**Background**
We build and service machines that load printing plates. A feed axis in each machine turns a gear wheel from a geared AC servo motor. The machines run three shifts, and our fitters change drives on site. We need 3,000 drives a year.

**Goals**
- A 200 W, 3000 rpm motor on our drive's three-phase 92 V supply, 1.6 A rated and 5 A peak.
- At the output: 600 rpm, 3.0 N m rated and 9.1 N m peak, which puts 465 N on the teeth. Backlash below 20 arcmin, without the pinion's mesh.
- Rated load without pause in air of 40 °C.
- A fitter can change the motor alone, without opening the gearing.
- No lubrication in service. Dust and oil drips stay out.
- Cost below 300 euro a unit.

**Constraints**
- At most 235 mm long, 115 mm high and 70 mm wide without cables; at most 2.3 kg.
- Pinion for our wheel: 26 teeth, module 1.5, profile shift -0.5, 11 mm face.
- The machine's upright mounting face lies 26 mm beside the output axis and ends 30 mm behind the pinion's teeth. Two M5 screws enter it square to the axis, 58 mm above and 31 mm below. A locating slot 48 mm long runs from 22 mm below to 26 mm above.
- The wheel's shaft stays in place during a change. It stands 39 mm above the axis and 4.5 mm further from the mounting face. Alongside that face it needs a clear space 24 mm across and a 13 mm way in.
- Above the output, fixed parts stay at least 12 mm behind the pinion's teeth.
- Motor face: pilot 50 mm, four holes on a 70 mm circle, keyed shaft 11 x 30 mm.
- Encoder: 2500 lines, index and serial commutation, 5 V. Our 4-way and 15-way plugs.
- The axis carries no weight and may coast without power.

The designer's answer:

**What the axis asks**

The motor must give 200 W at 3000 rpm: 200 / 314 = 0.64 N m. The output turns at 600 rpm, so the ratio is 5. At 95% efficiency, 0.64 N m becomes 3.0 N m, and the 9.1 N m peak needs 1.92 N m from the motor. On the pinion's 19.5 mm pitch radius that peak is about 465 N, or 495 N with the 20 degree pressure angle. This side load governs the output shaft, its bearings and the mounting. Since the axis may coast, I leave out a brake.

**Five to one inside 70 mm**

An ordinary spur pair is the cheapest reducer. With three planets each mesh carries a third of the load, so one pair with the same face width and tooth stress needs a module √3 times larger. From 0.5 that gives 0.87, and a 90-tooth wheel 78 mm across. It doesn't fit in 70 mm. A planetary stage keeps motor and output on one axis: sun 18, planets 27, ring 72, ratio 1 + 72/18 = 5.

At the peak each sun mesh carries 1.92 / (3 x 0.0045) = 142 N. With a form factor of 0.3, root stress is 142 / (8.6 x 0.5 x 0.3) = 110 N/mm². Sun and planets are hobbed from 16MnCr5 and case-hardened. The ring is broached from 42CrMo4 that is already heat-treated, so no quench distorts it afterwards.

The meshes have 0.03 mm of play each and the needles 0.012 mm. On the planets' 11.25 mm radius that makes (0.03 + 0.012) / 11.25 = 3.7 mrad, about 13 arcmin.

**A motor that comes off alone**

Cutting the sun on the motor shaft would save a bearing, but every motor change would then open the gearing. A coupling between two shafts would keep the gearing closed too, but it adds a second clamped joint and its length, and the sun would still need a bearing.

So the sun is the nose of a slit hub with its own 6902 bearing, and the hub clamps straight on the 11 mm shaft. Two M4 screws on opposite sides keep it balanced. At about 3.5 kN each and a friction of 0.12 they hold roughly 9 N m against 1.9. The shaft's standard keyway stays empty. A plugged 11 mm port in the adapter lets a key reach one screw, then the other after half a turn.

**The overhung pinion**

Carrier and output shaft are one piece of 42CrMo4, on a 6002 in front and a floating 6803 behind the planets. The middle of the pinion's teeth lies 33 mm ahead of the 6002's middle, and the bearings are 30.3 mm apart. The front one therefore sees 495 x 63.3 / 30.3 = 1,030 N at the peak and the rear one 540 N. The weakest section is the rear end of the pinion's keyway, where a circle of 9.5 mm is left: 495 N x 11.5 mm gives 68 N/mm² in bending and 9.1 N m gives 54 N/mm² in torsion, before the notch is counted. That doesn't yet show that the shaft lasts: fatigue at the notch and the bearings' life over three shifts are still to be worked out. The C45 pinion has hardened teeth and sits on 12 mm with a 4 mm key.

**Holding on to the machine**

The bracket is 15 mm S235 plate. Its outline, with the keyhole for the wheel's shaft, is laser-cut; the 50 mm recess, the seats and the screw holes are machined. A tongue of the slot's own 48 mm could jam, so it is 47.9 mm long, with each end milled to within 0.02 mm. The keyhole is 25 mm across with a 14 mm slot, so the drive slides over the standing shaft. The plate's front lies 13 mm behind the teeth. Plain screw heads would enter the wheel's room, so the upper two are sunk 5.5 mm.

The machine's face ends 2 mm behind the plate. There the 52 mm housing still clears it by 0.4 mm, and the wider motor lies further back. The seat is only as wide as the plate is thick. If the tooth force pulls away from the machine, the plate tips about its rear edge, and the two mounting screws share 465 x 33.5 / 7.5 = 2.1 kN. The upper one takes about 1.2 kN, well below the usual preload of an M5, 6 to 7 kN in grade 8.8.

**Casings at 3,000 a year**

The cost aim decides here. Gear housing, adapter and both motor shields have pockets, bosses or ribs that would take long milling. Five years' 15,000 sets carry the dies, so I die-cast them in A380 and machine only the fits, joint faces and holes. That asks for draft, even walls and cored screw holes. Cast iron, at 2.7 times the density, would add more than the 0.3 kg I have to spare.

The motor's frame has one section along its length, so it is sawn from a 6063 extrusion that already has the channels for the tie screws. The dome and the two cable caps are moulded in glass-filled PBT, since the dome's rim may come near 100 °C.

**Copper, magnets and heat**

The stator is 54 mm across: 84 stamped sheets with twelve teeth, each wound with 66 turns of 0.4 mm wire. The rotor has eight poles in two rows of magnets, offset by 7.5 degrees against cogging, under a glass wrap. The air gap is 15 - 14.67 = 0.33 mm. At 0.42 N m an ampere, 1.6 A gives 0.67 N m and 5 A gives 2.1 N m, before drag and saturation.

The price of this small stator is heat: 3 x 1.6² x 4.3 ohms = 33 W in the copper, at 12.7 A/mm². The stack is shrunk into the frame, and some of the heat leaves through adapter, housing and bracket into the machine. I estimate 126 °C in the winding in air of 40 °C. The wire is class F, but the bobbins are good for only 130 °C.

With the dome's rim near 100 °C, the casing can burn a fitter's hand. The warning label is therefore on the open side of the rear shield, where the fitter works; on the machine's side it would be out of sight. It shows the hot-surface sign and how long the motor must cool before anyone touches it. That time is still to be measured, and no drive is released without it. The model shows the label's film without its print.

The rotor runs on a 6001 and a 608, preloaded with 48 N by a wave spring.

**Encoder and cables**

A glass disc with 2500 lines sits on a small hub. Two set screws lock the hub once the rotor is held by direct current and the powered board shows the index. That takes a detector, which isn't in the model yet. The board covers everything that turns, so the cores can't touch it.

A connector standing 25 mm out of the body would make the drive 63.5 + 31 + 25 = 119.5 mm high. Instead the leads leave through sealed grommets and turn along the body under caps that end 37.7 mm below the axis. Ribs in the caps grip the cables. A loop of cores lets a fitter lift the dome and reach the board's plug.

**Building it**

The wound stator goes into the hot frame, then the rotor from the front, and four M3 ties close the shields, with liquid gasket on the frame's two spigots. Encoder and dome follow. In the reducer, the ring is shrunk into the housing, the planets are turned into mesh, and the carrier is pressed home. The adapter closes it; its screws are tightened through holes in its rear flange, which are then plugged. Motor, bracket and pinion come last.

**Check against the brief**

- Motor rating, output speed and torque: to be tested. Rated torque has only 5% to spare before drag, the peak 9% before drag and saturation, and I estimate that full speed takes 90 of the 92 V. Both losses must be worked out first; if they take the margin, the stator needs a longer stack and a new winding.
- Backlash: about 13 arcmin at nominal sizes; to be tested at the limits of the fits.
- Rated load at 40 °C: to be tested. Bobbins and encoder header have only 4 to 5 K to spare, less than the error of my estimate. If they run too hot, the bobbins need a plastic such as PPS and the header a higher rating.
- Motor change: met, with four flange screws and two clamp screws.
- No lubrication: sealed bearings and a greased gear stage; life to be tested.
- Dust and oil: to be tested. Output, dome and cable outlets have seals. The joint between motor and adapter has none in the model, so one must be added there. The frame's spigots alone could let oil creep in, so both joints get liquid gasket. The frame's earth contact must be measured afterwards, since the gasket may insulate it.
- Size: met, 211 mm long over the end screw, 101 mm high and 62 mm wide.
- Mass: about 2.0 kg by estimate, to be weighed.
- Wheel room, pinion and motor face: met. The wheel's shaft has 0.5 mm to spare on each side.
- Mounting: face and screws met. In a slot of exactly 48 mm the tongue has 0.06 to 0.14 mm of play. The brief gives the slot no tolerance, so that is still to be asked.
- Supply and plugs: provided for in the wiring.
- Encoder signals: missed so far. A detector that reads the disc's lines, index and commutation tracks, and the circuit and firmware that send them on at 5 V, are still to be designed; the model has none of them.
- Cost: not costed. Die-cast casings, the extruded frame and catalogue bearings serve it, but pieces, dies and assembly must be priced against the 300 euro before release.

One more weak spot: in the adapter's rear flange only 1 mm of metal lies between each key hole and the motor screw's thread. Whether it bears the screw's preload is still to be worked out; if not, the key holes must move inward.

design.py (build123d, millimetres) builds the pieces and their assembly, and ends with product, the parts list, where each made piece names the folder of its shop programs. Its other words: bodies: what moves as one, the first standing still; joins: how the copies of a body hold; joints: a tree, each at 0 in the pose drawn; couples: gears, screws, belts and cables; springs: their two ends; cables: drawn only; order: each copy with the way it comes from, and how far; show: about six seconds of the product at work; stands: false if it is held, hung or bolted down; mounted: what a wall, door or bench holds; planet: wheels on a carrier; part_of: the larger machine; in_place: wound, tied or threaded where it sits; yearly: how many are made in a year; spec: the ratings, loads, sizes and flows of such a product; drives: what moves each axis; tools: tool points with their payload; tolerances: datums, sizes and fits that matter, by piece. Part 1 of 3:

FILE: design.py
"""Geared AC servo motor: a 200 W motor with encoder, a 5:1 planetary reducer, a bracket and a pinion.

A station is a distance along the axis from the motor's face, positive toward the dome. Round pieces are
built about their own Z, which points to the dome; their -Y is the side on which the cables leave.
"""

from math import acos, ceil, cos, degrees, pi, radians, sin, tan

from build123d import *


AXIS_HEIGHT = 55
DRAFT, CORE_DRAFT, PLASTIC_DRAFT, SHUT_OFF = 1, 2, 0.7, 3  # degrees
STOCK = 0.5  # on cast faces that are machined
LEAD_IN = 0.4
SLIP, LOCATING, PRESS, BEARING_FIT = 0.02, 0.01, 0.025, 0.006  # on the shaft's diameter
DIAGONALS = (45, 135, 225, 315)
PITCH = {2: 0.4, 3: 0.5, 4: 0.7, 5: 0.8}
CLEARANCE = {2: 2.4, 3: 3.4, 4: 4.5, 5: 5.5}

# Bearings and seal: bore, outside, width
OUTPUT_BEARING, CARRIER_BEARING, INPUT_BEARING = (15, 32, 9), (17, 26, 5), (15, 28, 7)
FRONT_BEARING, REAR_BEARING = (12, 28, 8), (8, 22, 7)
SEAL, NEEDLES = (15, 26, 7), (5, 8, 8)
SEAL_TRACK_D = 14.95  # within the seal's h11, so that the 6002 slides over it
# Circlips DIN 471 and DIN 472: groove diameter, thickness, groove width
SHAFT_CLIP, HOUSING_CLIP, ADAPTER_CLIP = (14.3, 1, 1.1), (33.7, 1.2, 1.3), (29.4, 1.2, 1.3)
ROTOR_CLIP, SHIELD_CLIP = (11.5, 1, 1.1), ADAPTER_CLIP

# Stations of the outer faces and seams
PINION_FRONT, BRACKET_FRONT, OUTPUT_FACE, GEAR_JOINT = -111.5, -87.5, -72.5, -48
FRAME_FRONT, FRAME_REAR, DOME_SEAM, DOME_END = 19.5, 44.5, 59.5, 94

# Pinion and key
PINION_MODULE, PINION_TEETH, PINION_SHIFT, PINION_BACKLASH = 1.5, 26, -0.5, 0.1
PINION_D = PINION_MODULE * (PINION_TEETH + 2 + 2 * PINION_SHIFT)
PINION_FACE, PINION_HUB_D, TOOTH_CHAMFER = 11, 26, 0.5
PINION_L, OUTPUT_D = 20, 12
KEY_W, KEY_L, KEYWAY_DEPTH, HUB_KEYWAY_DEPTH = 4, 14, 2.5, 1.8  # DIN 6885 A
KEY_AT = PINION_FRONT + PINION_L / 2
END_THREAD, END_WASHER = 10, (5.3, 16, 3)  # M5 in the shaft's end
OUTPUT_ANGLE = 90

# Bracket
BRACKET_T = OUTPUT_FACE - BRACKET_FRONT
BRACKET_TOP, BRACKET_FOOT, BRACKET_SEAT, BRACKET_BACK = 63.5, -36.5, -26, 30
TONGUE_H, TONGUE_TOP, TONGUE_FOOT = 4, 25.95, -21.95  # 0.1 shorter than the machine's slot
KEYHOLE_AT, KEYHOLE_D, KEYHOLE_SLOT = (4.5, 39), 25, 14
MOUNT_HOLES, MOUNT_D = (58, -31), 6
BRACKET_BORE, BRACKET_RECESS = 40, 3.5
SUNK_D, SUNK_DEPTH = 10, 5.5  # the upper screws are sunk to clear the driven wheel

# Reducer: 52 frame, output pilot 50 h7, four M5 on a 60 circle
GEAR_SQUARE, GEAR_CORNER, GEAR_EDGE, GEAR_BOLT_R = 52, 3, 1.5, 30
PILOT_D, PILOT_H = 50, 3
HOUSING_L = GEAR_JOINT - OUTPUT_FACE
HOUSING_THREAD, HOUSING_CORED_D = 11.8, 3.6  # from each end
# Cored pockets beside the diagonals: radius, degrees off the diagonal, diameter, depth
GREASE_POCKETS, JOINT_POCKETS, FLANGE_POCKETS = (23.2, 12, 6.4, 22), (27, 11.5, 4.2, 7), (29, 14.5, 5.4, 8)
NOSE_END, NOSE_D, BOSS_D, BOSS_ROOT_D, PILOT_BORE, HOUSING_WEB, RIB_W = -87.5, 32, 37, 38.8, 45, (-73, -70), 5
OUTPUT_BEARING_AT, CARRIER_BEARING_AT, INPUT_BEARING_AT = -77.5, -45.2, -38
LAND_D, CARRIER_ROOM_D = 24, BOSS_D + 0.2

# Planetary stage, greased for life
MODULE, SUN_TEETH, PLANET_TEETH, RING_TEETH, BACKLASH = 0.5, 18, 27, 72, 0.015
RATIO = 1 + RING_TEETH / SUN_TEETH
PLANET_R = MODULE * (SUN_TEETH + PLANET_TEETH) / 2
PLANET_ANGLES = (0, 120, 240)
MESH_AT, PLANET_W, SUN_W, SUN_NECK_D = -56, 8.6, 10, 7.6
# The ring gear stands out of the housing and pilots the adapter; the planets are in its teeth before the carrier's journal meets the 6002
RING_D, RING_AT, RING_W, RING_PILOT_L = 46, MESH_AT - SUN_W / 2, 15.5, 2.8
RING_FIT = 0.07  # the housing goes on hot, and still grips when it runs warm
DOWEL_D, DOWEL_L, DOWEL_R, DOWEL_HOLE = 2, 6, 20.8, 3.6
DOWEL_SWELL = 0.05
THRUST_D, THRUST_T, THRUST_PLAY = 10, 0.5, 0.25
THRUST_RECESS = (THRUST_D + 0.2, (PLANET_W - NEEDLES[2]) / 2)  # each face of a planet holds its washer
CARRIER_D, CARRIER_L, CARRIER_BORE, FRONT_SHOULDER_D, REAR_SHOULDER_D = 33, 17, 12, 17.2, 19
CARRIER_END = PINION_FRONT + 0.5
WINDOW_W, WINDOW_H, WINDOW_CORNER, WINDOW_FLOOR = 18, NEEDLES[2] + 2 * THRUST_T + THRUST_PLAY, 3, 2.5
PIN_L, PIN_HOLE, PIN_DRILL, PIN_VENT = 16, 4.99, 4.8, 3
PLANET_BORE = NEEDLES[1] + 0.02  # the needles run free on an m6 pin

# The sun gear's clamp hub
HUB_FRONT, HUB_HEAD, HUB_REAR, HUB_BORE_END, HUB_SLIT_END = -40.2, -24, -12, -31, -28
HUB_NECK_D, HUB_D, HUB_SLIT = 17, 28, 1.5
CLAMP_OFFSET, CLAMP_SEAT, CLAMP_NOTCH = 9.25, 4, 7.6
HUB_ANGLE = 200  # a clamp screw points at the port

# Adapter; its input is a recess 50 H7 with four M4 on a 70 circle
ADAPTER_L = -GEAR_JOINT
ADAPTER_FRONT_T, ADAPTER_REAR_T, NECK_D, ADAPTER_EDGE = 9, 10, 47.5, 1
PORT_AT, PORT_BOSS_D, PARTING_SEAM = (HUB_HEAD + HUB_REAR) / 2, 16, 0.2
PORT_D, PORT_SEAT, RECESS_DEPTH, CHAMBER_D, CHAMBER_MOUTH = 11, (13.2, 1.2), 4, 42.5, -7.5
INPUT_BOSS_D, INPUT_BOSS_END, CHAMBER_FLOOR = 33.6, -27.4, -42
KEY_HOLE, KEY_HOLE_R = 5, 29.5  # a straight ball-end key reaches the adapter's screws through its rear flange; plugged afterwards
FLANGE_LEAD = (2.8, 7)  # cored for the motor's screws

# Motor face: 60 square, pilot 50 h7, four holes on a 70 circle, shaft 11 x 30
FLANGE, FLANGE_CORNER_D, FLANGE_T, FLANGE_BOLT_R = 60, 80, 6.5, 35
FLANGE_EDGE, FLANGE_PARTING = 0.8, FLANGE_T - 1
SHAFT_D, SHAFT_OUT, SHAFT_KEYWAY_L, SHAFT_KEYWAY_AT = 11, 30, 18, -17.5
BODY_D, FRAME_D, LAND_ANGLE = 62, 61.5, 40
SHIELD_BORE, REGISTER_D, REGISTER_H, FRAME_BORE = 57, 58, 2, 52.8
STOP_BORE = 53.2  # the stator's stop is bored with its seat, to clear the bobbin's posts
TIE_R, TIE_L, TIE_SEAT, TIE_SUNK_D = 26.5, 55, 3.3, 6
FRONT_BEARING_AT, FRONT_WEB, FRONT_BOSS_END, FRONT_TIE_BOSS = 0.5, (-1, 3), 10.2, (8.6, 6.1)
REAR_BEARING_AT, REAR_WEB, REAR_HUB_END = 50, (57.5, 61), 49.5
WAVE_H, WAVE_FREE, WAVE_T = 1.6, 2.8, 0.3  # about 48 N of preload
REAR_TIE_BOSS_D, REAR_TIE_BOSS_AT, TIE_THREAD, TIE_PAD = 6, 52.3, 7.5, (5, 1.8)  # the screws enter 2 d
REAR_PILOT_D, REAR_PILOT_END = 14, 62.5
EARTH_R, EARTH_ANGLE, EARTH_WAY, LUG_T, LUG_L = 19.5, 232, -30, 0.8, 8
EARTH_SEAT, EARTH_PAD_D, EARTH_SPOT_D, TOOTHED_T = REAR_WEB[0] - 0.5, 6.5, 7.5, 0.4  # spot-faced and left bare

# Stator: 0.42 N m an ampere and 4.3 ohms a phase at full heat, 3 ohms cold
SLOTS, SHEETS, SHEET_T = 12, 84, 0.35
STACK_L, STATOR_D, STATOR_BORE, STACK_REAR = SHEETS * SHEET_T, 54, 30, 43.6
STACK_FRONT = STACK_REAR - STACK_L
SHRINK_FIT, FRAME_GROWTH = 0.09, 0.05  # the frame goes on hot, and its spigots stay so much larger
TOOTH_ANGLES = [15 + k * 360 / SLOTS for k in range(SLOTS)]
TOOTH_W, SHOE_W, SHOE_BACK, SLOT_FLOOR = 4.4, 7, 16.15, 23.3
INTERLOCK_R, INTERLOCK_D, INTERLOCK_H, INTERLOCK_FIT, INTERLOCK_ANGLES = 25.2, 1.2, 0.2, 0.02, TOOTH_ANGLES[2::3]
LINER_T, WEDGE_T, LINER_OUT, NEEDLE_LANE = 0.18, 0.25, 1.5, 1.5  # the winding needle is 1.1 across
BOBBIN_WALL, BOBBIN_H, BOBBIN_INNER_H, SADDLE_H, SADDLE_ROUND = 1, 5.2, 3.7, 2, 0.5
PEG_R, PEG_HOLE, PEG_D, PEG_L, PEG_PAD_D = 25, 1.5, 1.35, 2, 2.2
WIRE_D, COIL_PIN_R, COIL_PIN_ANGLE, COIL_POST_D = 0.4, 25, 10, 2.6
COIL_PIN_D, COIL_PIN_HOLE, COIL_PIN_L, COIL_PIN_SUNK, COIL_PIN_COLLAR = 1, 0.92, 5.4, 3, (1.8, 0.5)
RING_BOARD_AT, RING_BOARD_T, RING_BOARD_D, RING_BOARD_BORE = STACK_REAR + BOBBIN_H + COIL_PIN_COLLAR[1], 1.2, 52.4, 29
RING_BOARD_HOLE, RING_BOARD_NOTCH = 1.2, 4
LEAD_PAD_R, PHASE_STARTS = 16.3, {"U": 255, "V": 285, "W": 315}

# Rotor
POLES, MAGNET_ARC, MAGNET_T, MAGNET_EDGE, SKEW = 8, 40, 2.7, 2, 7.5
CORE_D, CORE_BORE, WRAP_T, BOND = 23.6, 14, 0.15, 0.02
COLLAR_D, REAR_COLLAR_D, TAIL_D, TAIL_END = 15.5, 11, 6, 71

# Encoder
DISC_HUB_AT, DISC_HUB_D, DISC_HUB_L, DISC_FLANGE_D, DISC_HUB_BREAK = 64, 10, 7, 16, 0.3
SET_SCREW_AT, SET_SCREW_L, SET_SCREW_ANGLES, DISC_HUB_ANGLE = 66.6, 5, (0, 90), 155
DISC_AT, DISC_D, DISC_T, DISC_PLAY = 69.5, 33, 1, 0.1  # the play is the room to centre its tracks on the hub
TRACK_R, LAMP_ANGLE, LAMP_AT, LAMP_LEAD_R, LAMP_LEAD_PITCH = 14.5, 65, 62.6, 20, 2.54
LAMP_D, LAMP_L, LAMP_FLANGE = 4.7, 6, (5.4, 0.5)
HOLDER_D, HOLDER_T, HOLDER_SCREW_R, HOLDER_SCREW_ANGLES = 34.4, 2, 15, (90, 270)
TOWER_D, TOWER_END = 8.6, LAMP_AT + LAMP_L
POST_R, POST_D, POST_THREAD = 21, 6.5, 7
BOARD_ANGLES, SPACER_ANGLES = (20, 200), (120, 290)  # the spacers are not opposite, so board and dome fit one way only
BOARD_DOWEL_ANGLES, DOWEL_POST_D, BOARD_DOWEL_HOLE, BOARD_DOWEL_SLOT = (350, 170), 5, 2.05, 3
BOARD_AT, BOARD_T, BOARD_D, BOARD_HOLE, LAMP_HOLE = 72.5, 1.6, 52, 3.2, 0.9
BOARD_TOP, SPACER_L = BOARD_AT + BOARD_T, 10
HEADER_AT, HEADER_WAYS, HEADER_W, HEADER_H, HEADER_MATED_H = (-4, -16.1), 11, 4.4, 4.7, 6.2

# Dome
DOME_AT, DOME_ROUND = DOME_SEAM + 0.4, 19
DOME_WALL, DOME_SPIGOT_END, DOME_PLAY, DOME_POCKET_D, DOME_SEAT_T = 2, 65, 0.3, 6.4, 2
DOME_LEAD_IN, DOME_WASHER = (0.4, 1), (3.1, 6, 0.5)
PRY_ANGLES, PRY_W, PRY_DEPTH = (55, 305), 5, 0.8  # notches in the rim
DOME_BORE = BODY_D - 2 * DOME_WALL
ORING_AT, ORING_CORD, ORING_GROOVE_D, ORING_GROOVE_W = 62.7, 1.5, 55.4, 2.15  # squeezed 15% and greased

# Cable outlets
OUTLET_SEAT, CAP_H, CAP_WALL, CAP_ROUND, EAR_T, EAR_L = 33.5, 4.2, 1.2, 3, 1.8, 7.6
POWER_CAP, POWER_SCREWS_AT, POWER_CAP_W, POWER_SCREW_X = (42.5, 60), 49.6, 12, 8.6
SIGNAL_CAP, SIGNAL_SCREWS_AT, SIGNAL_CAP_W, SIGNAL_SCREW_X = (74.2, 90.5), 78, 11, 8
EAR_PAST_SCREW = 2.5
POWER_HOLE_AT, SIGNAL_HOLE_AT = 53.3, SIGNAL_CAP[1] - SIGNAL_CAP_W / 2
GROMMET_D, GROMMET_BORE, GROMMET_FLANGE_D, GROMMET_SEAT, CAP_THREAD = 7, 4.8, 8.4, 29.6, 3.9
GROMMET_L, GROMMET_SQUEEZE = 2, 0.4
GRIP_RIBS, GRIP_H, GRIP_W = (2.2, 4.4), 0.8, (1.2, 0.8)  # ribs in each cap that clamp its cable, from the mouth
TAPPING_PILOT, TAPPING_DEPTH = 1.9, 5.3  # for ST2.2 screws in glass-filled plastic
LEAD_D, LEAD_PITCH, CORE_WIRE_D, SIGNAL_CABLE_D = 1.5, 1.7, 0.8, 5.5
BUNDLE_R = (BODY_D / 2 + OUTLET_SEAT + CAP_H - CAP_WALL - GRIP_H) / 2  # the four leads, between the body and the ribs
GRIP_TUBE_AT, GRIP_TUBE_L, GRIP_TUBE_BORE, GRIP_TUBE_WALL = POWER_CAP[0] + 1.4, 4, (3.8, 3.3), 1  # as it lies flattened
SIGNAL_CABLE_R = OUTLET_SEAT + CAP_H - CAP_WALL - SIGNAL_CABLE_D / 2
# Sleeve: station, height from the axis, half height, half width
SLEEVE_Y, SLEEVE_WALL = -3, 0.4
SLEEVE = [(42.5, -42.2, 3.4, 3.8), (52, -44.4, 4.2, 3.6), (62, -46.4, 4.6, 3.5), (73, -48, 5, 3.4), (87, -49.2, 5.3, 3.3), (102, -48.2, 5.6, 3.2),
          (117, -45.6, 5.9, 3.1), (132, -42.8, 6, 3.1), (146, -43.6, 5.6, 3.3), (160, -47.6, 5, 3.5)]
PLUG_PITCH, PLUG_L, POWER_PLUG_AT, SIGNAL_PLUG_AT = 4.14, 23.7, (173, SLEEVE_Y), (188, 24)  # Mini Universal Mate-N-Lok
# Labels: station, length, from and to what angle
LABEL_T, RATING_LABEL, WARNING_LABEL = 0.1, (FRAME_FRONT + 0.4, 24.2, 146, 207), (FRAME_REAR + 1.4, 12.2, -31, 31)


def polar(r, angle):
    return r * cos(radians(angle)), r * sin(radians(angle))


def lean(depth, angle=DRAFT):
    """How far a drafted wall moves over that depth."""
    return depth * tan(radians(angle))


def profile(origin, *corners):
    """Corners (diameter, station, break) as (radius, z, break) of a piece whose origin lies at that station."""
    return [(d / 2, station - origin, size[0] if size else 0) for d, station, *size in corners]


def outline(corners, plane=Plane.XZ):
    """A sketch through corners; each is broken by its third number: a chamfer, or a radius if it is negative."""
    with BuildSketch(plane) as sketch:
        Polygon(*[corner[:2] for corner in corners], align=None)
        for u, v, size in corners:
            if size:
                corner = sketch.vertices().sort_by_distance((u, v, 0))[0]
                chamfer(corner, size) if size > 0 else fillet(corner, -size)
    return sketch.sketch


def within(contour):
    """The half section between a turned contour and the axis."""
    (r0, z0, _), (r1, z1, _) = contour[0], contour[-1]
    return outline([(0, z0, 0)] * (r0 > 0) + contour + [(0, z1, 0)] * (r1 > 0))


def beyond(contour, way):
    """The half section that a bore with its end face takes away; the tool comes from way (1 or -1) along Z."""
    r, z, _ = contour[0]
    return within([(r, z + 2 * way, 0)] + contour)


def outside(contour, way):
    """The half section that turning an outside contour takes away; the tool comes from way along Z."""
    (r0, z0, _), (r1, z1, _) = contour[0], contour[-1]
    return outline([(r0, z0 + 2 * way, 0), *contour, (r1, z0 + 2 * way, 0)])


def band(inner_d, outer_d, z, height):
    """The half section of a plain ring."""
    return outline([(inner_d / 2, z, 0), (outer_d / 2, z, 0), (outer_d / 2, z + height, 0), (inner_d / 2, z + height, 0)])


def tap_drill(size):
    return size - PITCH[size]


def drill_depth(size, thread):
    """Depth of the full diameter under a blind thread."""
    return thread + 2 * PITCH[size]


def point(d):
    """Length of a 118 degree drill point."""
    return d / 2 / tan(radians(59))


def blind_hole(d, depth, thread_d=0, thread=0):
    """The tool that leaves a blind hole from z = 0 down, with the drill's point, and a thread at its major diameter."""
    mouth = [(thread_d / 2, 0, 0), (thread_d / 2, -thread, 0), (d / 2, -thread, 0)] if thread else [(d / 2, 0, 0)]
    with BuildPart() as hole:
        revolve(within(mouth + [(d / 2, -depth, 0), (0, -depth - point(d), 0)]), Axis.Z)
    return hole.part


def tapped_hole(size, thread):
    return blind_hole(tap_drill(size), drill_depth(size, thread), size, thread)


def tooth_flank(module, teeth, shift, backlash, addendum, dedendum):
    """One flank of a 20 degree involute tooth on +X, root to tip, as (radius, angle)."""
    pressure = radians(20)
    pitch_r = module * teeth / 2
    base_r, root_r, tip_r = pitch_r * cos(pressure), pitch_r - module * (dedendum - shift), pitch_r + module * (addendum + shift)
    involute = lambda a: tan(a) - a
    at_base = (pi / 2 + 2 * shift * tan(pressure) - backlash / module) / teeth + involute(pressure)
    start = max(base_r, root_r)
    radii = [start + (tip_r - start) * part for part in (0, 0.15, 0.4, 0.7, 1)]
    return root_r, [(r, degrees(at_base - involute(acos(base_r / r)))) for r in radii]


def gear_outline(module, teeth, shift=0, backlash=BACKLASH, addendum=1, dedendum=1.25):
    root_r, flank = tooth_flank(module, teeth, shift, backlash, addendum, dedendum)
    (start_r, foot), (tip_r, tip), step = flank[0], flank[-1], 360 / teeth
    with BuildLine() as tooth:
        for side in (-1, 1):
            Spline(*[polar(r, side * angle) for r, angle in flank])
            if start_r > root_r:
                Line(polar(root_r, side * foot), polar(start_r, side * foot))
        Line(polar(tip_r, -tip), polar(tip_r, tip))
        Line(polar(root_r, foot), polar(root_r, step - foot))
    with BuildSketch() as sketch:
        make_face([edge.rotate(Axis.Z, k * step) for k in range(teeth) for edge in tooth.edges()])
    return sketch.sketch


def cable_side(distance):
    """The plane square to -Y at that distance from the axis; its x is the piece's X and its y the piece's Z."""
    return Plane.XZ.offset(distance)


# ---------------------------------------------------------------- pinion and bracket

PINION_OUTSIDE = profile(PINION_FRONT, (0, PINION_FRONT), (PINION_D, PINION_FRONT, TOOTH_CHAMFER), (PINION_D, PINION_FRONT + PINION_FACE, TOOTH_CHAMFER),
                         (PINION_HUB_D, PINION_FRONT + PINION_FACE, -0.4),
                         (PINION_HUB_D, PINION_FRONT + PINION_L, 0.5), (0, PINION_FRONT + PINION_L))


def bore_with_lead_ins(d, length, lead_in=LEAD_IN):
    return [(d / 2 + lead_in, 0, 0), (d / 2, lead_in, 0), (d / 2, length - lead_in, 0), (d / 2 + lead_in, length, 0)]


def make_pinion():
    with BuildPart() as pinion:
        extrude(gear_outline(PINION_MODULE, PINION_TEETH, PINION_SHIFT, PINION_BACKLASH), PINION_L, dir=(0, 0, 1))
        revolve(within(PINION_OUTSIDE), Axis.Z, mode=Mode.INTERSECT)
        revolve(within(bore_with_lead_ins(OUTPUT_D, PINION_L)), Axis.Z, mode=Mode.SUBTRACT)
        Box(OUTPUT_D / 2 + HUB_KEYWAY_DEPTH, KEY_W, PINION_L, align=(Align.MIN, Align.CENTER, Align.MIN), mode=Mode.SUBTRACT)
    return pinion.part


def make_bracket():
    """Z = 0 is the front face; the seat and its tongue look toward -X."""
    with BuildPart() as bracket:
        with BuildSketch():
            with Locations((BRACKET_SEAT, BRACKET_FOOT)):
                Rectangle(BRACKET_BACK - BRACKET_SEAT, BRACKET_TOP - BRACKET_FOOT, align=Align.MIN)
            with Locations((BRACKET_SEAT - TONGUE_H, TONGUE_FOOT)):
                Rectangle(TONGUE_H, TONGUE_TOP - TONGUE_FOOT, align=Align.MIN)
            with Locations(KEYHOLE_AT):
                Circle(KEYHOLE_D / 2, mode=Mode.SUBTRACT)
                Rectangle(KEYHOLE_AT[0] - BRACKET_SEAT, KEYHOLE_SLOT, align=(Align.MAX, Align.CENTER), mode=Mode.SUBTRACT)
            Circle(BRACKET_BORE / 2, mode=Mode.SUBTRACT)
        extrude(amount=BRACKET_T)
        # Recess 50 H7 for the reducer's pilot
        recess = [(PILOT_D / 2 + LEAD_IN, BRACKET_T, 0), (PILOT_D / 2, BRACKET_T - LEAD_IN, 0), (PILOT_D / 2, BRACKET_T - BRACKET_RECESS, 0)]
        revolve(within(recess), Axis.Z, mode=Mode.SUBTRACT)
        with Locations(Plane.XY.reverse()):
            with Locations(*[polar(GEAR_BOLT_R, -a) for a in DIAGONALS[:2]]):
                CounterBoreHole(CLEARANCE[5] / 2, SUNK_D / 2, SUNK_DEPTH)
        with Locations(*[polar(GEAR_BOLT_R, a) for a in DIAGONALS[2:]]):
            Hole(CLEARANCE[5] / 2)
        with Locations(Plane.YZ):
            with Locations(*[(y, BRACKET_T / 2) for y in MOUNT_HOLES]):
                Hole(MOUNT_D / 2)
    return bracket.part


# ---------------------------------------------------------------- reducer

OUTPUT_BEARING_END = OUTPUT_BEARING_AT + OUTPUT_BEARING[2]
CARRIER_FRONT, CARRIER_REAR = MESH_AT - CARRIER_L / 2, MESH_AT + CARRIER_L / 2
ROOM_FLOOR = CARRIER_FRONT - 0.5
SEAL_SEAT = NOSE_END + SEAL[2]
HOUSING_BORE = profile(
    OUTPUT_FACE,
    (FLANGE_CORNER_D, GEAR_JOINT), (RING_D, GEAR_JOINT, LEAD_IN), (RING_D, RING_AT),  # joint face, ring gear seat
    (CARRIER_ROOM_D, RING_AT), (CARRIER_ROOM_D, ROOM_FLOOR + 0.5),  # room for the carrier
    (OUTPUT_BEARING[1], ROOM_FLOOR + 0.5, LEAD_IN), (OUTPUT_BEARING[1], OUTPUT_BEARING_AT),  # seat of a 6002
    (LAND_D, OUTPUT_BEARING_AT), (LAND_D, SEAL_SEAT - 1))
SEAL_BORE = profile(OUTPUT_FACE, (SEAL[1] + 2 * LEAD_IN, NOSE_END), (SEAL[1], NOSE_END + 1), (SEAL[1], SEAL_SEAT), (LAND_D - 2, SEAL_SEAT))


# The turned pilot of the reducer and of the motor; it stands toward the front from z = 0
PILOT = profile(0, (PILOT_D - SLIP - 2 * LEAD_IN, -PILOT_H), (PILOT_D - SLIP, LEAD_IN - PILOT_H), (PILOT_D - SLIP, 0), (FLANGE_CORNER_D + 2, 0))


def cored(contour):
    """The core of a cast bore: steps (diameter, from, to) as the tool enters, each with stock and draft."""
    corners = []
    for d, mouth, floor in contour:
        corners += [(d - 2 * STOCK, mouth), (d - 2 * STOCK - 2 * lean(abs(floor - mouth), CORE_DRAFT), floor, -0.4)]
    return corners[:-1] + [corners[-1][:2]]


def core_pin(d, depth):
    """The room that a core pin leaves from z = 0 down."""
    with BuildPart() as pin:
        revolve(within([(d / 2, 0, 0), (d / 2 - lean(depth, CORE_DRAFT), -depth, -0.8), (0, -depth, 0)]), Axis.Z)
    return pin.part


def pocket_places(pockets):
    return [polar(pockets[0], a + side * pockets[1]) for a in DIAGONALS for side in (-1, 1)]


def gear_housing_casting():
    """Z = 0 is the output face. The inside is."""
    rear, pilot_end = HOUSING_L + STOCK, OUTPUT_FACE - PILOT_H
    (web_front, web_rear), seat = HOUSING_WEB, RING_AT + STOCK
    # The room round the bearing's boss; four ribs cross it and carry the ring gear
    with BuildPart() as room:
        wall_d = RING_D - 2 * STOCK - 2 * lean(GEAR_JOINT + STOCK - seat, CORE_DRAFT)
        revolve(within(profile(OUTPUT_FACE, (wall_d, seat + 1), (wall_d - 0.7, web_rear), (BOSS_ROOT_D, web_rear),
                               (BOSS_D, ROOM_FLOOR + 1), (0, ROOM_FLOOR + 1))), Axis.Z)
        with BuildSketch(Plane.XY.offset(seat - OUTPUT_FACE)):
            with PolarLocations(0, 2, 0, 180):
                Rectangle(GEAR_SQUARE, RIB_W)
        extrude(amount=web_rear - seat, taper=-CORE_DRAFT, mode=Mode.SUBTRACT)
        fillet(room.edges().group_by(Axis.Z)[0], 0.8)
    with BuildPart() as casting:
        with BuildSketch(Plane.XY.offset(rear)):
            RectangleRounded(GEAR_SQUARE, GEAR_SQUARE, GEAR_CORNER)
        extrude(amount=-(rear + STOCK), taper=DRAFT)
        fillet(casting.edges().group_by(Axis.Z)[0], GEAR_EDGE)
        revolve(within(profile(OUTPUT_FACE, (NOSE_D - 0.5, NOSE_END), (NOSE_D, SEAL_SEAT - 0.5), (BOSS_D - 0.2, OUTPUT_BEARING_AT - 1),
                               (BOSS_D, pilot_end), (PILOT_D + 0.6, pilot_end), (PILOT_D + 0.8, OUTPUT_FACE))), Axis.Z)
        revolve(outline(profile(OUTPUT_FACE, (BOSS_D, pilot_end), (BOSS_D + 0.3, web_front, -0.8), (PILOT_BORE - 0.3, web_front, -0.8),
                                (PILOT_BORE, pilot_end))), Axis.Z, mode=Mode.SUBTRACT)
        add(room.part, mode=Mode.SUBTRACT)
        from_rear = cored([(RING_D, GEAR_JOINT + STOCK, seat), (CARRIER_ROOM_D, seat, ROOM_FLOOR + 1),
                           (OUTPUT_BEARING[1], ROOM_FLOOR + 1, OUTPUT_BEARING_AT + STOCK),
                           (LAND_D, OUTPUT_BEARING_AT + STOCK, SEAL_SEAT - STOCK)])
        from_front = cored([(SEAL[1], NOSE_END, SEAL_SEAT - STOCK)])
        revolve(within(profile(OUTPUT_FACE, *from_rear, *from_front[::-1])), Axis.Z, mode=Mode.SUBTRACT)
        with Locations(*[(*place, rear) for place in pocket_places(GREASE_POCKETS)]):
            add(core_pin(*GREASE_POCKETS[2:]), mode=Mode.SUBTRACT)
        # Cored leads of the M5 holes meet in the middle
        waist = HOUSING_CORED_D / 2 - lean(HOUSING_L / 2, CORE_DRAFT)
        with BuildPart(mode=Mode.PRIVATE) as lead:
            revolve(within([(HOUSING_CORED_D / 2, -STOCK, 0), (waist, HOUSING_L / 2, 0), (HOUSING_CORED_D / 2, rear, 0)]), Axis.Z)
        with PolarLocations(GEAR_BOLT_R, 4, 45):
            add(lead.part, mode=Mode.SUBTRACT)
    return casting.part


def make_gear_housing():
    with BuildPart() as housing:
        add(gear_housing_casting())
        revolve(beyond(HOUSING_BORE, 1), Axis.Z, mode=Mode.SUBTRACT)
        revolve(band(0, HOUSING_CLIP[0], OUTPUT_BEARING_END - OUTPUT_FACE, HOUSING_CLIP[2]), Axis.Z, mode=Mode.SUBTRACT)
        revolve(beyond(SEAL_BORE, -1), Axis.Z, mode=Mode.SUBTRACT)
        revolve(outside(PILOT, -1), Axis.Z, mode=Mode.SUBTRACT)
        with PolarLocations(GEAR_BOLT_R, 4, 45):
            Hole(tap_drill(5) / 2)
            with Locations((0, 0, HOUSING_THREAD), (0, 0, HOUSING_L)):
                Hole(5 / 2, HOUSING_THREAD)
        with Locations((DOWEL_R, 0, RING_AT - OUTPUT_FACE)):
            add(blind_hole(DOWEL_D, DOWEL_HOLE), mode=Mode.SUBTRACT)
    return housing.part


RING_SPACES = dict(module=MODULE, teeth=RING_TEETH, shift=0, backlash=-BACKLASH, addendum=1.25, dedendum=0.9)
RING_TIP_D, RING_PILOT_D = MODULE * (RING_TEETH - 2 * RING_SPACES["dedendum"]), RING_D - LOCATING
# Both ends are alike: one leads into the housing, the other is the adapter's pilot
RING_OUTSIDE = profile(0, (0, 0), (RING_PILOT_D, 0, LEAD_IN), (RING_PILOT_D, RING_PILOT_L), (RING_D + RING_FIT, RING_PILOT_L),
                       (RING_D + RING_FIT, RING_W - RING_PILOT_L), (RING_PILOT_D, RING_W - RING_PILOT_L), (RING_PILOT_D, RING_W, LEAD_IN), (0, RING_W))


def make_ring_gear():
    with BuildPart() as ring:
        revolve(within(RING_OUTSIDE), Axis.Z)
        revolve(within(bore_with_lead_ins(RING_TIP_D - 0.2, RING_W, TOOTH_CHAMFER + 0.1)), Axis.Z, mode=Mode.SUBTRACT)
        extrude(gear_outline(**RING_SPACES), RING_W, dir=(0, 0, 1), mode=Mode.SUBTRACT)
        with Locations((DOWEL_R, 0)):
            Hole((DOWEL_D + 0.1) / 2)
    return ring.part


PLANET_TIP_D, RACE_BREAK = MODULE * (PLANET_TEETH + 2), 0.2
PLANET_OUTSIDE = profile(0, (0, 0), (PLANET_TIP_D, 0, TOOTH_CHAMFER), (PLANET_TIP_D, PLANET_W, TOOTH_CHAMFER), (0, PLANET_W))


def make_planet():
    recess_d, recess = THRUST_RECESS
    with BuildPart() as planet:
        extrude(gear_outline(MODULE, PLANET_TEETH), PLANET_W, dir=(0, 0, 1))
        revolve(within(PLANET_OUTSIDE), Axis.Z, mode=Mode.INTERSECT)
        race = [(r, z + recess, 0) for r, z, _ in bore_with_lead_ins(PLANET_BORE, NEEDLES[2], RACE_BREAK)]
        bore = [(recess_d / 2, 0, 0), (recess_d / 2, recess, 0), *race, (recess_d / 2, PLANET_W - recess, 0), (recess_d / 2, PLANET_W, 0)]
        revolve(within(bore), Axis.Z, mode=Mode.SUBTRACT)
    return planet.part


PINION_SEAT = PINION_FRONT + PINION_L
SUN_AT, SUN_TIP_D = MESH_AT - SUN_W / 2, MODULE * (SUN_TEETH + 2)
CARRIER_BACK, CARRIER_BORE_END = HUB_FRONT - 0.7, SUN_AT - 1
CARRIER_OUTSIDE = profile(
    CARRIER_END, (0, CARRIER_END),
    (OUTPUT_D - LOCATING, CARRIER_END, LEAD_IN), (OUTPUT_D - LOCATING, PINION_SEAT),  # pinion seat, 12 h6
    (OUTPUT_BEARING[0] + BEARING_FIT, PINION_SEAT, LEAD_IN), (OUTPUT_BEARING[0] + BEARING_FIT, OUTPUT_BEARING_END),  # 6002, k5
    (FRONT_SHOULDER_D, OUTPUT_BEARING_END), (FRONT_SHOULDER_D, CARRIER_FRONT, -0.4),
    (CARRIER_D, CARRIER_FRONT, 1.2), (CARRIER_D, CARRIER_REAR, LEAD_IN),  # cage; the large chamfer clears the bearing's boss
    (REAR_SHOULDER_D, CARRIER_REAR, -0.4), (REAR_SHOULDER_D, CARRIER_BEARING_AT),
    (CARRIER_BEARING[0] + BEARING_FIT, CARRIER_BEARING_AT), (CARRIER_BEARING[0] + BEARING_FIT, CARRIER_BACK, LEAD_IN),  # 6803, k5
    (0, CARRIER_BACK))


def keyway(shaft_d, length):
    """The cutter's room for a closed keyway on +X, about z = 0."""
    with BuildPart() as room:
        with BuildSketch(Plane.YZ.offset(shaft_d / 2 - KEYWAY_DEPTH)):
            SlotOverall(length, KEY_W, rotation=90)
        extrude(amount=KEY_W)
    return room.part


def make_carrier():
    """Planet carrier and output shaft in one."""
    z = lambda station: station - CARRIER_END
    with BuildPart() as carrier:
        revolve(within(CARRIER_OUTSIDE), Axis.Z)
        revolve(band(SEAL_TRACK_D, CARRIER_D, z(PINION_SEAT), OUTPUT_BEARING_AT - PINION_SEAT), Axis.Z, mode=Mode.SUBTRACT)
        revolve(band(SHAFT_CLIP[0], CARRIER_D, z(OUTPUT_BEARING_AT) - SHAFT_CLIP[2], SHAFT_CLIP[2]), Axis.Z, mode=Mode.SUBTRACT)
        with Locations((0, 0, z(CARRIER_BACK))):
            add(blind_hole(CARRIER_BORE, CARRIER_BACK - CARRIER_BORE_END), mode=Mode.SUBTRACT)
        for angle in PLANET_ANGLES:
            with BuildSketch(Plane.YZ.rotated((0, 0, angle)).offset(WINDOW_FLOOR)):
                with Locations((0, z(MESH_AT))):
                    RectangleRounded(WINDOW_W, WINDOW_H, WINDOW_CORNER)
            extrude(amount=CARRIER_D, mode=Mode.SUBTRACT)
        # Each pin stops on the floor of its hole; the small hole lets it be driven out
        seat = [(PIN_HOLE / 2, 3, 0), (PIN_HOLE / 2, 0.5 - PIN_L, 0), (PIN_DRILL / 2, 0.5 - PIN_L, 0), (PIN_DRILL / 2, -PIN_L, 0)]
        with BuildPart(mode=Mode.PRIVATE) as pin_room:
            revolve(within(seat), Axis.Z)
        with Locations(*[(*polar(PLANET_R, a), z(CARRIER_REAR)) for a in PLANET_ANGLES]):
            add(pin_room.part, mode=Mode.SUBTRACT)
            Hole(PIN_VENT / 2)
        with Locations((0, 0, z(KEY_AT))):
            add(keyway(OUTPUT_D, KEY_L), mode=Mode.SUBTRACT)
        add(tapped_hole(5, END_THREAD), rotation=(180, 0, 0), mode=Mode.SUBTRACT)
    return carrier.part


INPUT_BEARING_END = INPUT_BEARING_AT + INPUT_BEARING[2]
SUN_TIPS = profile(SUN_AT, (0, SUN_AT), (SUN_TIP_D, SUN_AT, TOOTH_CHAMFER), (SUN_TIP_D, SUN_AT + SUN_W))
HUB_OUTSIDE = profile(
    SUN_AT, (SUN_NECK_D, SUN_AT + SUN_W), (SUN_NECK_D, HUB_FRONT),  # the hob runs out in the neck
    (INPUT_BEARING[0] + BEARING_FIT, HUB_FRONT, LEAD_IN), (INPUT_BEARING[0] + BEARING_FIT, INPUT_BEARING_END),  # 6902, k5
    (HUB_NECK_D, INPUT_BEARING_END), (HUB_NECK_D, HUB_HEAD, -0.4),
    (HUB_D, HUB_HEAD, LEAD_IN), (HUB_D, HUB_REAR, LEAD_IN),  # clamp
    (0, HUB_REAR))
HUB_BORE = profile(SUN_AT, (SHAFT_D + 2 * LEAD_IN, HUB_REAR), (SHAFT_D, HUB_REAR - LEAD_IN), (SHAFT_D, HUB_BORE_END))  # 11 H7, for the motor shaft
SUN_TURN = (OUTPUT_ANGLE - HUB_ANGLE) % (360 / SUN_TEETH)


def make_sun_gear():
    """The teeth are cut on the nose of the hub that clamps the motor's shaft; z = 0 is their face."""
    z = lambda station: station - SUN_AT
    with BuildPart() as notch:
        with BuildSketch(Plane.XZ):
            SlotCenterPoint((HUB_D / 2, 0), (CLAMP_OFFSET, 0), CLAMP_NOTCH)
        extrude(amount=-HUB_D / 2)
    with BuildPart() as sun:
        extrude(gear_outline(MODULE, SUN_TEETH).rotate(Axis.Z, SUN_TURN), SUN_W, dir=(0, 0, 1))
        revolve(within(SUN_TIPS), Axis.Z, mode=Mode.INTERSECT)
        revolve(within(HUB_OUTSIDE), Axis.Z)
        revolve(within(HUB_BORE), Axis.Z, mode=Mode.SUBTRACT)
        revolve(band(SHAFT_CLIP[0], HUB_D, z(INPUT_BEARING_AT) - SHAFT_CLIP[2], SHAFT_CLIP[2]), Axis.Z, mode=Mode.SUBTRACT)
        with Locations((0, 0, z(HUB_SLIT_END))):
            Box(HUB_D + 1, HUB_SLIT, HUB_D, align=(Align.CENTER, Align.CENTER, Align.MIN), mode=Mode.SUBTRACT)
        # Two clamp screws cross the slit from opposite sides, so the hub stays in balance
        with PolarLocations(0, 2):
            with Locations((0, CLAMP_SEAT, z(PORT_AT))):
                add(notch.part, mode=Mode.SUBTRACT)
            with Locations(Location((CLAMP_OFFSET, 0, z(PORT_AT)), (90, 0, 0))):
                Cylinder(4 / 2, HUB_D, mode=Mode.SUBTRACT)
                Cylinder(CLEARANCE[4] / 2, HUB_D, align=(Align.CENTER, Align.CENTER, Align.MAX), mode=Mode.SUBTRACT)
    return sun.part


CARRIER_SEAT_END = CARRIER_BEARING_AT + CARRIER_BEARING[2] + 0.3  # the bearing floats
ADAPTER_FRONT_BORE = profile(
    GEAR_JOINT,
    (FLANGE_CORNER_D, GEAR_JOINT), (RING_D, GEAR_JOINT, 0.3), (RING_D, CARRIER_BEARING_AT),  # joint face, recess for the ring gear
    (CARRIER_BEARING[1], CARRIER_BEARING_AT, LEAD_IN), (CARRIER_BEARING[1], CARRIER_SEAT_END),  # seat of a 6803
    (LAND_D, CARRIER_SEAT_END), (LAND_D, INPUT_BEARING_AT + 1))
MOTOR_RECESS = profile(GEAR_JOINT, (FLANGE_CORNER_D + 2, 0), (PILOT_D, 0, LEAD_IN), (PILOT_D, -RECESS_DEPTH), (PILOT_D - 3, -RECESS_DEPTH))
INPUT_SEAT = profile(GEAR_JOINT, (INPUT_BEARING[1] + 2 * LEAD_IN, INPUT_BOSS_END), (INPUT_BEARING[1], INPUT_BOSS_END - LEAD_IN),
                     (INPUT_BEARING[1], INPUT_BEARING_AT), (LAND_D - 2, INPUT_BEARING_AT))
SCREW_FACE_D, SCREW_FACE_W = NECK_D + 0.3, 3
CHAMBER_FLOOR_D = CHAMBER_D - 2 * lean(CHAMBER_MOUTH - CHAMBER_FLOOR, 1.6 * DRAFT)


def parted_square(side, corner=0):
    """A square flange of a die that parts at y = 0: its sides at +-X lean in from there."""
    h, x = side / 2, side / 2 - lean(side / 2)
    return outline([(h, 0, 0), (x, h, -corner), (-x, h, -corner), (-h, 0, 0), (-x, -h, -corner), (x, -h, -corner)], Plane.XY)


def adapter_casting():
    """Z = 0 is the face toward the gear housing. The die parts at y = 0; two slides form the ends."""
    z = lambda station: station - GEAR_JOINT
    neck_start, neck_end, slope = ADAPTER_FRONT_T + STOCK, ADAPTER_L - ADAPTER_REAR_T, lean(FLANGE)
    with BuildPart() as casting:
        with BuildSketch(Plane.XY.offset(ADAPTER_L + STOCK)):
            add(parted_square(FLANGE))
            Circle(FLANGE_CORNER_D / 2, mode=Mode.INTERSECT)
        extrude(amount=-(ADAPTER_REAR_T + STOCK + 1))
        extrude(Pos(0, 0, -STOCK) * parted_square(GEAR_SQUARE, GEAR_CORNER), neck_start + STOCK + 1, dir=(0, 0, 1))
        # Draft on the flanges' inner faces
        gap = [(0, neck_start + STOCK, 0), (FLANGE, neck_start + STOCK - slope, 0), (FLANGE, neck_end + slope, 0),
               (0, neck_end, 0), (-FLANGE, neck_end + slope, 0), (-FLANGE, neck_start + STOCK - slope, 0)]
        extrude(outline(gap, Plane.YZ), FLANGE, both=True, mode=Mode.SUBTRACT)
        split(bisect_by=Plane.XZ)
        inner_face = casting.faces().filter_by_position(Axis.Z, neck_end, neck_end + slope)[0]
        fillet(inner_face.edges().sort_by(Axis.Y)[:-1], ADAPTER_EDGE)
        mirror(about=Plane.XZ)
        neck = [(NECK_D / 2 + 1.5, neck_start - 0.3, 0), (NECK_D / 2, neck_start + 1.2, -1),
                (NECK_D / 2, neck_end - 0.6, -1), (NECK_D / 2 + 1.5, neck_end + 0.9, 0)]
        revolve(within(neck), Axis.Z)
        # The die's seam runs along the neck
        with BuildSketch(Plane.XY.offset(ADAPTER_FRONT_T + SCREW_FACE_W + 0.5)):
            with PolarLocations(NECK_D / 2 - PARTING_SEAM, 2):
                RegularPolygon(2 * PARTING_SEAM, 4)
        extrude(amount=neck_end - ADAPTER_FRONT_T - SCREW_FACE_W)
        # Boss of the clamp port
        with BuildPart() as boss:
            with BuildSketch(cable_side(FLANGE / 2)):
                with Locations((0, z(PORT_AT))):
                    Circle(PORT_BOSS_D / 2)
                    Rectangle(PORT_BOSS_D, neck_end + 3 - z(PORT_AT), align=(Align.CENTER, Align.MIN))
            extrude(amount=-(FLANGE - CHAMBER_D) / 2 - 2, taper=-CORE_DRAFT)
            fillet(boss.edges().group_by(Axis.Y)[0].sort_by(Axis.Z)[:-1], ADAPTER_EDGE)
        from_rear = [*cored([(PILOT_D, STOCK, CHAMBER_MOUTH)]), (CHAMBER_D, CHAMBER_MOUTH), (CHAMBER_FLOOR_D, CHAMBER_FLOOR, -1),
                     (INPUT_BOSS_D + 1.1, CHAMBER_FLOOR, -1), (INPUT_BOSS_D, INPUT_BOSS_END, -0.8),
                     *cored([(INPUT_BEARING[1], INPUT_BOSS_END, INPUT_BEARING_AT + STOCK)])]
        from_front = cored([(RING_D, GEAR_JOINT - STOCK, CARRIER_BEARING_AT - STOCK),
                            (CARRIER_BEARING[1], CARRIER_BEARING_AT - STOCK, CARRIER_SEAT_END - STOCK),
                            (LAND_D, CARRIER_SEAT_END - STOCK, INPUT_BEARING_AT + STOCK)])
        revolve(within(profile(GEAR_JOINT, *from_rear, *from_front[::-1])), Axis.Z, mode=Mode.SUBTRACT)
        # Pockets and the leads of the screw holes keep the flanges' corners thin
        for face, pockets, lead_r, lead_d in ((Plane.XY.offset(-STOCK).reverse(), JOINT_POCKETS, GEAR_BOLT_R, CLEARANCE[5]),
                                              (Plane.XY.offset(ADAPTER_L + STOCK), FLANGE_POCKETS, KEY_HOLE_R, KEY_HOLE)):
            with Locations(face):
                with Locations(*pocket_places(pockets)):
                    add(core_pin(*pockets[2:]), mode=Mode.SUBTRACT)
                with PolarLocations(lead_r, 4, 45):
                    add(core_pin(lead_d - STOCK, 8), mode=Mode.SUBTRACT)
        with Locations(*[(*polar(FLANGE_BOLT_R, a), ADAPTER_L + STOCK) for a in DIAGONALS]):
            add(core_pin(*FLANGE_LEAD), mode=Mode.SUBTRACT)
        # The port, and the seat of its plug's flange
        for d, depth in ((PORT_D, (FLANGE - CHAMBER_D) / 2 + 2), PORT_SEAT):
            with BuildSketch(cable_side(FLANGE / 2)):
                with Locations((0, z(PORT_AT))):
                    Circle(d / 2)
            extrude(amount=-depth, taper=CORE_DRAFT, mode=Mode.SUBTRACT)
    return casting.part


def make_adapter():
    with BuildPart() as adapter:
        add(adapter_casting())
        revolve(beyond(ADAPTER_FRONT_BORE, -1), Axis.Z, mode=Mode.SUBTRACT)
        revolve(beyond(MOTOR_RECESS, 1), Axis.Z, mode=Mode.SUBTRACT)
        revolve(beyond(INPUT_SEAT, 1), Axis.Z, mode=Mode.SUBTRACT)
        revolve(band(0, ADAPTER_CLIP[0], INPUT_BEARING_END - GEAR_JOINT, ADAPTER_CLIP[2]), Axis.Z, mode=Mode.SUBTRACT)
        revolve(band(SCREW_FACE_D, FLANGE_CORNER_D, ADAPTER_FRONT_T, SCREW_FACE_W), Axis.Z, mode=Mode.SUBTRACT)
        with Locations((0, 0, ADAPTER_FRONT_T)):
            with PolarLocations(GEAR_BOLT_R, 4, 45):
                Hole(CLEARANCE[5] / 2, ADAPTER_FRONT_T)
        with Locations((0, 0, ADAPTER_L)):
            with PolarLocations(FLANGE_BOLT_R, 4, 45):
                Hole(4 / 2, ADAPTER_REAR_T)
            with PolarLocations(KEY_HOLE_R, 4, 45):
                Hole(KEY_HOLE / 2, ADAPTER_REAR_T)
    return adapter.part


# ---------------------------------------------------------------- motor casing

SHIELD_RECESS = REGISTER_H + 0.3
FRONT_REGISTER = profile(0, (BODY_D + 2, FRAME_FRONT), (REGISTER_D, FRAME_FRONT, 0.3), (REGISTER_D, FRAME_FRONT - SHIELD_RECESS),
                         (SHIELD_BORE - 3, FRAME_FRONT - SHIELD_RECESS))
# The wave washer holds the 6001 against its circlip; a push on the shaft brings it to the shoulder behind it
FRONT_BEARING_END, SHIELD_GROOVE_AT = FRONT_BEARING_AT + FRONT_BEARING[2], FRONT_BEARING_AT - SHIELD_CLIP[1]
FRONT_SEAT_END = FRONT_BEARING_END + 0.1
FRONT_SEAT = profile(
    0,
    (FRONT_BEARING[1] + 2 * LEAD_IN, -PILOT_H), (FRONT_BEARING[1], LEAD_IN - PILOT_H), (FRONT_BEARING[1], FRONT_SEAT_END),  # seat of a 6001
    (LAND_D, FRONT_SEAT_END), (LAND_D, FRONT_BOSS_END + 1))

def front_shield_casting():
    """Z = 0 is the motor's face. The die parts just short of the flange's rounded rear edge. The inside is."""
    rear, (web_front, web_rear), (boss_d, boss_end) = FRAME_FRONT + STOCK, FRONT_WEB, FRONT_TIE_BOSS
    hub_d, shoulder = FRONT_BEARING[1] + 6, FRONT_SEAT_END - STOCK
    with BuildPart() as casting:
        with BuildSketch(Plane.XY.offset(FLANGE_PARTING)) as flange:
            Rectangle(FLANGE, FLANGE)
            Circle(FLANGE_CORNER_D / 2, mode=Mode.INTERSECT)
            fillet(flange.vertices(), 3)
        extrude(amount=-(FLANGE_PARTING + STOCK), taper=DRAFT)
        extrude(flange.sketch, FLANGE_T - FLANGE_PARTING, taper=DRAFT)
        fillet(casting.edges().group_by(Axis.Z)[-1], FLANGE_EDGE)
        revolve(within(profile(0, (BODY_D, FLANGE_PARTING), (BODY_D - 2 * lean(rear - FLANGE_PARTING), rear))), Axis.Z)
        face = [(hub_d - 0.2, -PILOT_H), (hub_d, web_front, -0.8), (PILOT_D - 6.2, web_front, -0.8), (PILOT_D - 6, -PILOT_H),
                (PILOT_D + 2 * STOCK - 0.2, -PILOT_H), (PILOT_D + 2 * STOCK, -STOCK, -0.6), (PILOT_D + 3, -STOCK), (PILOT_D + 3, 0)]
        revolve(within(profile(0, *face)), Axis.Z)
        # The cone on the bearing's boss keeps it clear of the end turns
        room = [(SHIELD_BORE, rear), (SHIELD_BORE - 2 * lean(rear - web_rear, CORE_DRAFT), web_rear, -1.5),
                (hub_d, web_rear, -1.5), (hub_d - 0.6, FRONT_BOSS_END - 2.6), (FRONT_BEARING[1] + 0.6, FRONT_BOSS_END),
                *cored([(LAND_D, FRONT_BOSS_END, shoulder)]), *cored([(FRONT_BEARING[1], -PILOT_H, shoulder)])[::-1]]
        revolve(within(profile(0, *room)), Axis.Z, mode=Mode.SUBTRACT)
        with BuildSketch(Plane.XY.offset(boss_end)):
            with PolarLocations(TIE_R, 4, 45):
                Circle(boss_d / 2 - 0.3)
        extrude(amount=web_rear - 0.5 - boss_end, taper=-CORE_DRAFT)
        # The tie screws' counterbores are cored from the face
        with BuildSketch(Plane.XY.offset(TIE_SEAT - STOCK)):
            with PolarLocations(TIE_R, 4, 45):
                Circle(TIE_SUNK_D / 2 - 0.6)
        extrude(amount=-(TIE_SEAT + PILOT_H), taper=-CORE_DRAFT, mode=Mode.SUBTRACT)
    return casting.part


def make_front_shield():
    with BuildPart() as shield:
        add(front_shield_casting())
        revolve(outside(PILOT, -1), Axis.Z, mode=Mode.SUBTRACT)
        revolve(beyond(FRONT_REGISTER, 1), Axis.Z, mode=Mode.SUBTRACT)
        revolve(beyond(FRONT_SEAT, -1), Axis.Z, mode=Mode.SUBTRACT)
        revolve(band(0, SHIELD_CLIP[0], SHIELD_GROOVE_AT, SHIELD_CLIP[2]), Axis.Z, mode=Mode.SUBTRACT)
        with PolarLocations(FLANGE_BOLT_R, 4, 45):
            Hole(CLEARANCE[4] / 2)
        with Locations(Plane.XY.offset(-PILOT_H).reverse()):
            with PolarLocations(TIE_R, 4, 45):
                CounterBoreHole(CLEARANCE[3] / 2, TIE_SUNK_D / 2, TIE_SEAT + PILOT_H)
    return shield.part


FRAME_AT, FRAME_END = FRAME_FRONT - REGISTER_H, FRAME_REAR + REGISTER_H
FRAME_SPIGOT_D = REGISTER_D - SLIP - FRAME_GROWTH
FRAME_REAR_SPIGOT = profile(FRAME_AT, (FRAME_SPIGOT_D - 0.6, FRAME_END), (FRAME_SPIGOT_D, FRAME_END - 0.3),
                            (FRAME_SPIGOT_D, FRAME_REAR), (BODY_D + 2, FRAME_REAR))
FRAME_FRONT_SPIGOT = profile(FRAME_AT, (FRAME_SPIGOT_D - 0.6, FRAME_AT), (FRAME_SPIGOT_D, FRAME_AT + 0.3),
                             (FRAME_SPIGOT_D, FRAME_FRONT), (BODY_D + 2, FRAME_FRONT))
STATOR_SEAT = profile(FRAME_AT, (STATOR_D + 2 * LEAD_IN, FRAME_AT), (STATOR_D, FRAME_AT + LEAD_IN),
                      (STATOR_D, STACK_REAR), (STOP_BORE, STACK_REAR), (STOP_BORE, FRAME_END + 0.5), (FRAME_BORE - 1, FRAME_END + 0.5))


def frame_section():
    """The extrusion: two raised lands for the rating plate, and four channels for the tie screws."""
    with BuildSketch() as section:
        Circle(BODY_D / 2)
        for side in (90, 270):
            Polygon((0, 0), polar(BODY_D, side - 90 + LAND_ANGLE), polar(BODY_D, side + 90 - LAND_ANGLE), align=None, mode=Mode.SUBTRACT)
        Circle(FRAME_D / 2)
        Circle(FRAME_BORE / 2, mode=Mode.SUBTRACT)
        with PolarLocations(TIE_R - 1, 4, 45):
            SlotCenterToCenter(2, CLEARANCE[3], mode=Mode.SUBTRACT)
    return section.sketch


def make_frame():
    with BuildPart() as frame:
        extrude(frame_section(), FRAME_END - FRAME_AT, dir=(0, 0, 1))
        revolve(outside(FRAME_FRONT_SPIGOT, -1), Axis.Z, mode=Mode.SUBTRACT)
        revolve(outside(FRAME_REAR_SPIGOT, 1), Axis.Z, mode=Mode.SUBTRACT)
        revolve(beyond(STATOR_SEAT, -1), Axis.Z, mode=Mode.SUBTRACT)
    return frame.part


WAVE_SEAT = REAR_BEARING_AT + REAR_BEARING[2] + WAVE_H
LUG_FRONT = POWER_SCREWS_AT - EAR_L / 2
DOME_SPIGOT_D, TAIL_HOLE = DOME_BORE - DOME_PLAY, REAR_BEARING[0] + 0.6
REAR_REGISTER = profile(FRAME_REAR, (BODY_D + 2, FRAME_REAR), (REGISTER_D, FRAME_REAR, 0.3), (REGISTER_D, FRAME_REAR + SHIELD_RECESS),
                        (SHIELD_BORE - 3, FRAME_REAR + SHIELD_RECESS))
REAR_SEAT = profile(FRAME_REAR, (REAR_BEARING[1] + 2 * LEAD_IN, REAR_HUB_END), (REAR_BEARING[1], REAR_HUB_END + LEAD_IN),
                    (REAR_BEARING[1], WAVE_SEAT), (TAIL_HOLE, WAVE_SEAT), (TAIL_HOLE, REAR_PILOT_END + 1))
DOME_SPIGOT = profile(FRAME_REAR, (DOME_SPIGOT_D - 0.6, DOME_SPIGOT_END), (DOME_SPIGOT_D, DOME_SPIGOT_END - 0.8),
                      (DOME_SPIGOT_D, DOME_SEAM), (BODY_D + 2, DOME_SEAM))
